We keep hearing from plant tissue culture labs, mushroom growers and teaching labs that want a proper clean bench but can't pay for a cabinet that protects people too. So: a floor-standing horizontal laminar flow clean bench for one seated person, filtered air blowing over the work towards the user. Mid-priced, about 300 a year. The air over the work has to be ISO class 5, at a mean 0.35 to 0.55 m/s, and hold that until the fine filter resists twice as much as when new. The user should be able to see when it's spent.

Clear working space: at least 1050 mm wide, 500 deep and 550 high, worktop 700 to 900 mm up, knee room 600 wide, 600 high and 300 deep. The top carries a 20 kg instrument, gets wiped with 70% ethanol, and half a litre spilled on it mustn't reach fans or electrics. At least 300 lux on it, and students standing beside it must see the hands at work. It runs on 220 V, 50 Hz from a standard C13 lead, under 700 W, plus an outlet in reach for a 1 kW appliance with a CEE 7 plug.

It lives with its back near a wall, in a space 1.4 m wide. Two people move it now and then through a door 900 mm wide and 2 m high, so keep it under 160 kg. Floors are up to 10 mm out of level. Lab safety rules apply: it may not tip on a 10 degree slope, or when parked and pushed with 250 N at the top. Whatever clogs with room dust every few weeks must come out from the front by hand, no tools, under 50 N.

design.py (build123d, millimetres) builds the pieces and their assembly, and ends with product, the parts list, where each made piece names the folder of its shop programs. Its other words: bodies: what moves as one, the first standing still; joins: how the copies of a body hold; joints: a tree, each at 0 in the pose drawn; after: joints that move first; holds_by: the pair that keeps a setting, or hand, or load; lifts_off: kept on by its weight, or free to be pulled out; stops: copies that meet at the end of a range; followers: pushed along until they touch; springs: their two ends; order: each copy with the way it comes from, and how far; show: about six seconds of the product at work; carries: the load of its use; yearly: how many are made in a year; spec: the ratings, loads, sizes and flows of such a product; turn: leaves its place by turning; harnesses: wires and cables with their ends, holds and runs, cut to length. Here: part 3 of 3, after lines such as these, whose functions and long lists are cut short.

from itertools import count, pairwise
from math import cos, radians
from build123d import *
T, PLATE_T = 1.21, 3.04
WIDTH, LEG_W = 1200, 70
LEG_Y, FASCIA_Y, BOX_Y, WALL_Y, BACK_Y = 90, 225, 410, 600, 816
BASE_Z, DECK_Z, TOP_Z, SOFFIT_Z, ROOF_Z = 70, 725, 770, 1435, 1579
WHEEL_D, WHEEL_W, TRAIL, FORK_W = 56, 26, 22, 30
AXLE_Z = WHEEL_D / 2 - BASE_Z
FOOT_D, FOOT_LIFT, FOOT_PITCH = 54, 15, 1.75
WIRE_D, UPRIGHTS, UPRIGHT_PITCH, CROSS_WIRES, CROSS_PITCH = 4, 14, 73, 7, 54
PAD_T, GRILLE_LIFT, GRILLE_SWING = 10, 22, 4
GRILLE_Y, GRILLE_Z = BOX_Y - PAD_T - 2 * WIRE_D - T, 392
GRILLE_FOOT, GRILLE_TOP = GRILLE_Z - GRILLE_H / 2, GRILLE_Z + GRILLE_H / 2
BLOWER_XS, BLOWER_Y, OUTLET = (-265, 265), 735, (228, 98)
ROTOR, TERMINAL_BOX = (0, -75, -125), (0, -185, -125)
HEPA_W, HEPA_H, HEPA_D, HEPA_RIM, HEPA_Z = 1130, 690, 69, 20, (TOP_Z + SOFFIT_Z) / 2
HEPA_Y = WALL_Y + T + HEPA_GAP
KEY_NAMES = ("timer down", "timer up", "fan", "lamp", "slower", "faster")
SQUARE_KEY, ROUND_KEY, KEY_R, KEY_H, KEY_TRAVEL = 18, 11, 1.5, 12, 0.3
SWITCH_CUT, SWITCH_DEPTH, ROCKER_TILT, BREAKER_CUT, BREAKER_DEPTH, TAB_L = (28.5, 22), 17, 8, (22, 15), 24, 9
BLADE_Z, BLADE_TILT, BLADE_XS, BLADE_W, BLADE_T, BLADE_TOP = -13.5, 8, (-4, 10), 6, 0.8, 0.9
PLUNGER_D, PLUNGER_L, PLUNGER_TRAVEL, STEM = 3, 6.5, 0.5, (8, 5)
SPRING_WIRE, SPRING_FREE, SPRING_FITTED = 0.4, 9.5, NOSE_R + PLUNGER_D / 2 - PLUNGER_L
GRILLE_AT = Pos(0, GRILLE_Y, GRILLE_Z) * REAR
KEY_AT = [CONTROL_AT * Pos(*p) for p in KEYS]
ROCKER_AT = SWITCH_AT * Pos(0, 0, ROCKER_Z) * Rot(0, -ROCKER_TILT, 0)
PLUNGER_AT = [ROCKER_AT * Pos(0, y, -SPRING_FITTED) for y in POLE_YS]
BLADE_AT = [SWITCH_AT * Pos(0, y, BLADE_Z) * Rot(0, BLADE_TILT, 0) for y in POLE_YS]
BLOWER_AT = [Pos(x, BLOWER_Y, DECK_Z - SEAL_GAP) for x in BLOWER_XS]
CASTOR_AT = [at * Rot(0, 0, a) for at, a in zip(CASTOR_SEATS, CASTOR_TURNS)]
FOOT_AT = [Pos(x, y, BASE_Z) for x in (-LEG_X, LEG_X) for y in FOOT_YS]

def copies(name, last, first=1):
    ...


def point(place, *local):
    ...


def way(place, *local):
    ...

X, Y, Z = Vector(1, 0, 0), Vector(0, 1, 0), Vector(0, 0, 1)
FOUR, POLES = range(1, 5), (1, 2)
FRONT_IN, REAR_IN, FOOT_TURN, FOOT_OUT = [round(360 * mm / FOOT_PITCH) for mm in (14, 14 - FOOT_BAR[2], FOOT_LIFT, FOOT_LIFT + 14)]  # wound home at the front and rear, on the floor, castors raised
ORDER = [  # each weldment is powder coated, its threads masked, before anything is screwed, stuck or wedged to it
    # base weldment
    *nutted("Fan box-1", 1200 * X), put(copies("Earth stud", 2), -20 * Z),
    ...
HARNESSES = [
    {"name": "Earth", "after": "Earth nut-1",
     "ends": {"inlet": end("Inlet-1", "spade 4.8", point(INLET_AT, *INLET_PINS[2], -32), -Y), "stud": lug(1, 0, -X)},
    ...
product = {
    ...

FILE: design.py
    "joints": [
        {"name": "grille", "type": "turn-slide", "on": "cabinet", "moves": "grille", "at": [0, BOX_Y, GRILLE_TOP], "axis": Z, "about": -X,
         "range": {"slide": [0, GRILLE_LIFT], "turn": [0, GRILLE_SWING]}, "after": {"grille.slide": GRILLE_LIFT - 2}, "lifts_off": True, "holds_by": "hand"},  # once swung out, it is lowered clear
        {"name": "mains switch", "type": "hinge", "on": "cabinet", "moves": "rocker", "at": point(ROCKER_AT), "axis": Y, "range": [0, 2 * ROCKER_TILT],
         "holds_by": ["Rocker plunger-1", "Contact blade-1"]},
        *[{"name": f"plunger {i}", "type": "slide", "on": "rocker", "moves": f"plunger {i}", "at": point(at), "axis": way(at, 0, 0, 1), "range": [0, PLUNGER_TRAVEL]}
          for i, at in zip(POLES, PLUNGER_AT)],
        *[{"name": f"blade {i}", "type": "hinge", "on": "cabinet", "moves": f"blade {i}", "at": point(at), "axis": -Y, "range": [0, 2 * BLADE_TILT]} for i, at in zip(POLES, BLADE_AT)],
        *[{"name": f"blower {i}", "type": "hinge", "on": "cabinet", "moves": f"blower {i}", "at": point(at, *ROTOR), "axis": X} for i, at in enumerate(BLOWER_AT, 1)],
        *[{"name": f"{name} key", "type": "slide", "on": "cabinet", "moves": f"{name} key", "at": point(at, 0, 0, 4), "axis": Y, "range": [0, KEY_TRAVEL]}
          for name, at in zip(KEY_NAMES, KEY_AT)],
        *[{"name": f"swivel {i}", "type": "hinge", "on": "cabinet", "moves": f"fork {i}", "at": point(at), "axis": Z} for i, at in zip(FOUR, CASTOR_AT)],
        *[{"name": f"wheel {i}", "type": "hinge", "on": f"fork {i}", "moves": f"wheel {i}", "at": point(at, TRAIL, 0, AXLE_Z), "axis": way(at, 0, 1, 0)}
          for i, at in zip(FOUR, CASTOR_AT)],
        *[{"name": f"foot {i}", "type": "screw", "on": "cabinet", "moves": f"foot {i}", "at": point(at), "axis": -Z, "pitch": FOOT_PITCH,
           "range": [-home, FOOT_OUT], "after": {f"lock nut {i}": home}, "holds_by": [f"Lock nut-{i}", f"Foot-{i}"]}
          for i, at, home in zip(FOUR, FOOT_AT, 2 * (FRONT_IN, REAR_IN))],  # the nut jams under the leg or its bar
        *[{"name": f"lock nut {i}", "type": "screw", "on": f"foot {i}", "moves": f"lock nut {i}", "at": point(at), "axis": -Z, "pitch": FOOT_PITCH,
           "range": [-FOOT_OUT, home], "after": {f"foot {i}": FOOT_OUT}} for i, at, home in zip(FOUR, FOOT_AT, 2 * (FRONT_IN, REAR_IN))],  # it backs off at any height, and runs up as far as the foot is out
    ],
    "stops": [{"joint": "grille.slide", "at": 0, "between": ["Grille frame-1", "Lower rail-1"]}, {"joint": "grille.slide", "at": GRILLE_LIFT, "between": ["Grille frame-1", "Upper rail-1"]},
              *[{"joint": "mains switch", "at": a, "between": ["Rocker-1", "Mains switch-1"]} for a in (0, 2 * ROCKER_TILT)],
              *[{"joint": f"blade {i}", "at": a, "between": [f"Contact blade-{i}", "Mains switch-1"]} for i in POLES for a in (0, 2 * BLADE_TILT)]],
    "followers": [*[{"joint": f"blade {i}", "between": [f"Contact blade-{i}", "Rocker-1"], "toward": 1} for i in POLES],
                  *[{"joint": f"plunger {i}", "between": [f"Rocker plunger-{i}", f"Contact blade-{i}"], "toward": -1} for i in POLES]],
    "springs": [{"copy": f"Rocker spring-{i}", "from": ["rocker", point(at, 0, 0, SPRING_FITTED)], "to": [f"plunger {i}", point(at)]} for i, at in zip(POLES, PLUNGER_AT)],
    "carries": [{"on": ["Worktop-1"], "newtons": 230}],
    "order": ORDER,
    "harnesses": HARNESSES,
    "spec": {
        "size": [WIDTH, 860, 1580], "grams": 140000, "volts": 220, "watts": 570,
        "mates": [], "wetted": ["Worktop-1", "Pane-1", "Pane-2"], "meets": ["water", "ethanol"], "range_c": [5, 40],
        "flows": [{"of": "air", "bar": 0.003, "in": [x, BOX_Y + 10, GRILLE_Z], "out": [x, HEPA_Y + HEPA_D + 10, HEPA_Z]} for x in BLOWER_XS],  # pad, filter and diffuser pass the air too
        "acts": [
            {"act": "spin a levelling foot down to the floor", "joint": "foot 1", "from": 0, "to": FOOT_TURN, "grip": "Foot-1", "at": point(FOOT_AT[0], FOOT_D / 2, 0, FOOT_LIFT - BASE_Z + 5),
             "hold": "Left leg-1", "by": [["Foot-1", "Weld nut-5"]], "curve": [[0, 3], [30, 2], [FOOT_TURN, 2]], "source": "worked"},
            {"act": "mains switch on", "joint": "mains switch", "from": 0, "to": 2 * ROCKER_TILT, "grip": "Rocker-1", "at": point(ROCKER_AT, 10, 0, 2.8), "hold": "Switch plate-1",
             "by": [*copies("Rocker spring", 2), *[[f"Rocker plunger-{i}", f"Contact blade-{i}"] for i in POLES]],
             "curve": [[0, 0], [0.5, 4.6], [6, 3.9], [ROCKER_TILT, 2.7], [11, -1.2], [12, -0.4], [15.5, -1], [2 * ROCKER_TILT, 0]], "source": "worked"},
            *[{"act": f"key press: {KEY_NAMES[i]}", "joint": f"{KEY_NAMES[i]} key", "from": 0, "to": KEY_TRAVEL, "grip": f"Key button-{i + 1}",  # the film over it dishes with it
               "at": point(KEY_AT[i], 0, 0, KEY_H), "hold": "Canopy-1", "by": ["the film and the bought switch's snap dome"],
               "curve": [[0, 0], [0.15, 3.1], [0.25, 2.2], [KEY_TRAVEL, 3.5]], "source": "worked"} for i in (2, 5, 3, 1)],
            {"act": "lift the prefilter out of its lower rail", "joint": "grille.slide", "from": 0, "to": GRILLE_LIFT - 2, "grip": "Cross wire-4",
             "at": point(GRILLE_AT, 0, 0, T + WIRE_D), "hold": "Fan box-1", "by": ["weight"], "curve": [[0, 0], [1, 37], [GRILLE_LIFT - 2, 37]], "source": "worked"},
            {"act": "swing the prefilter's foot out", "joint": "grille.turn", "from": 0, "to": GRILLE_SWING, "grip": "Cross wire-1",
             "at": point(GRILLE_AT, 0, -3 * CROSS_PITCH, T + WIRE_D), "hold": "Fan box-1", "by": ["weight"], "curve": [[0, 1], [GRILLE_SWING, 2.5]], "source": "worked"},
        ],
    },
    "show": [
        {"move": {"mains switch": 2 * ROCKER_TILT}, "seconds": 0.4},
        {"move": {"lamp key": KEY_TRAVEL}, "seconds": 0.3}, {"light": True, "seconds": 0.6},
        {"move": {"lamp key": 0, "fan key": KEY_TRAVEL}, "seconds": 0.3},
        {"move": {"fan key": 0, "blower 1": 1800, "blower 2": 1800}, "seconds": 2.5, "steady": True},
        {"move": {"grille.slide": GRILLE_LIFT - 2}, "seconds": 1}, {"move": {"grille.turn": GRILLE_SWING}, "seconds": 1},
    ],
}
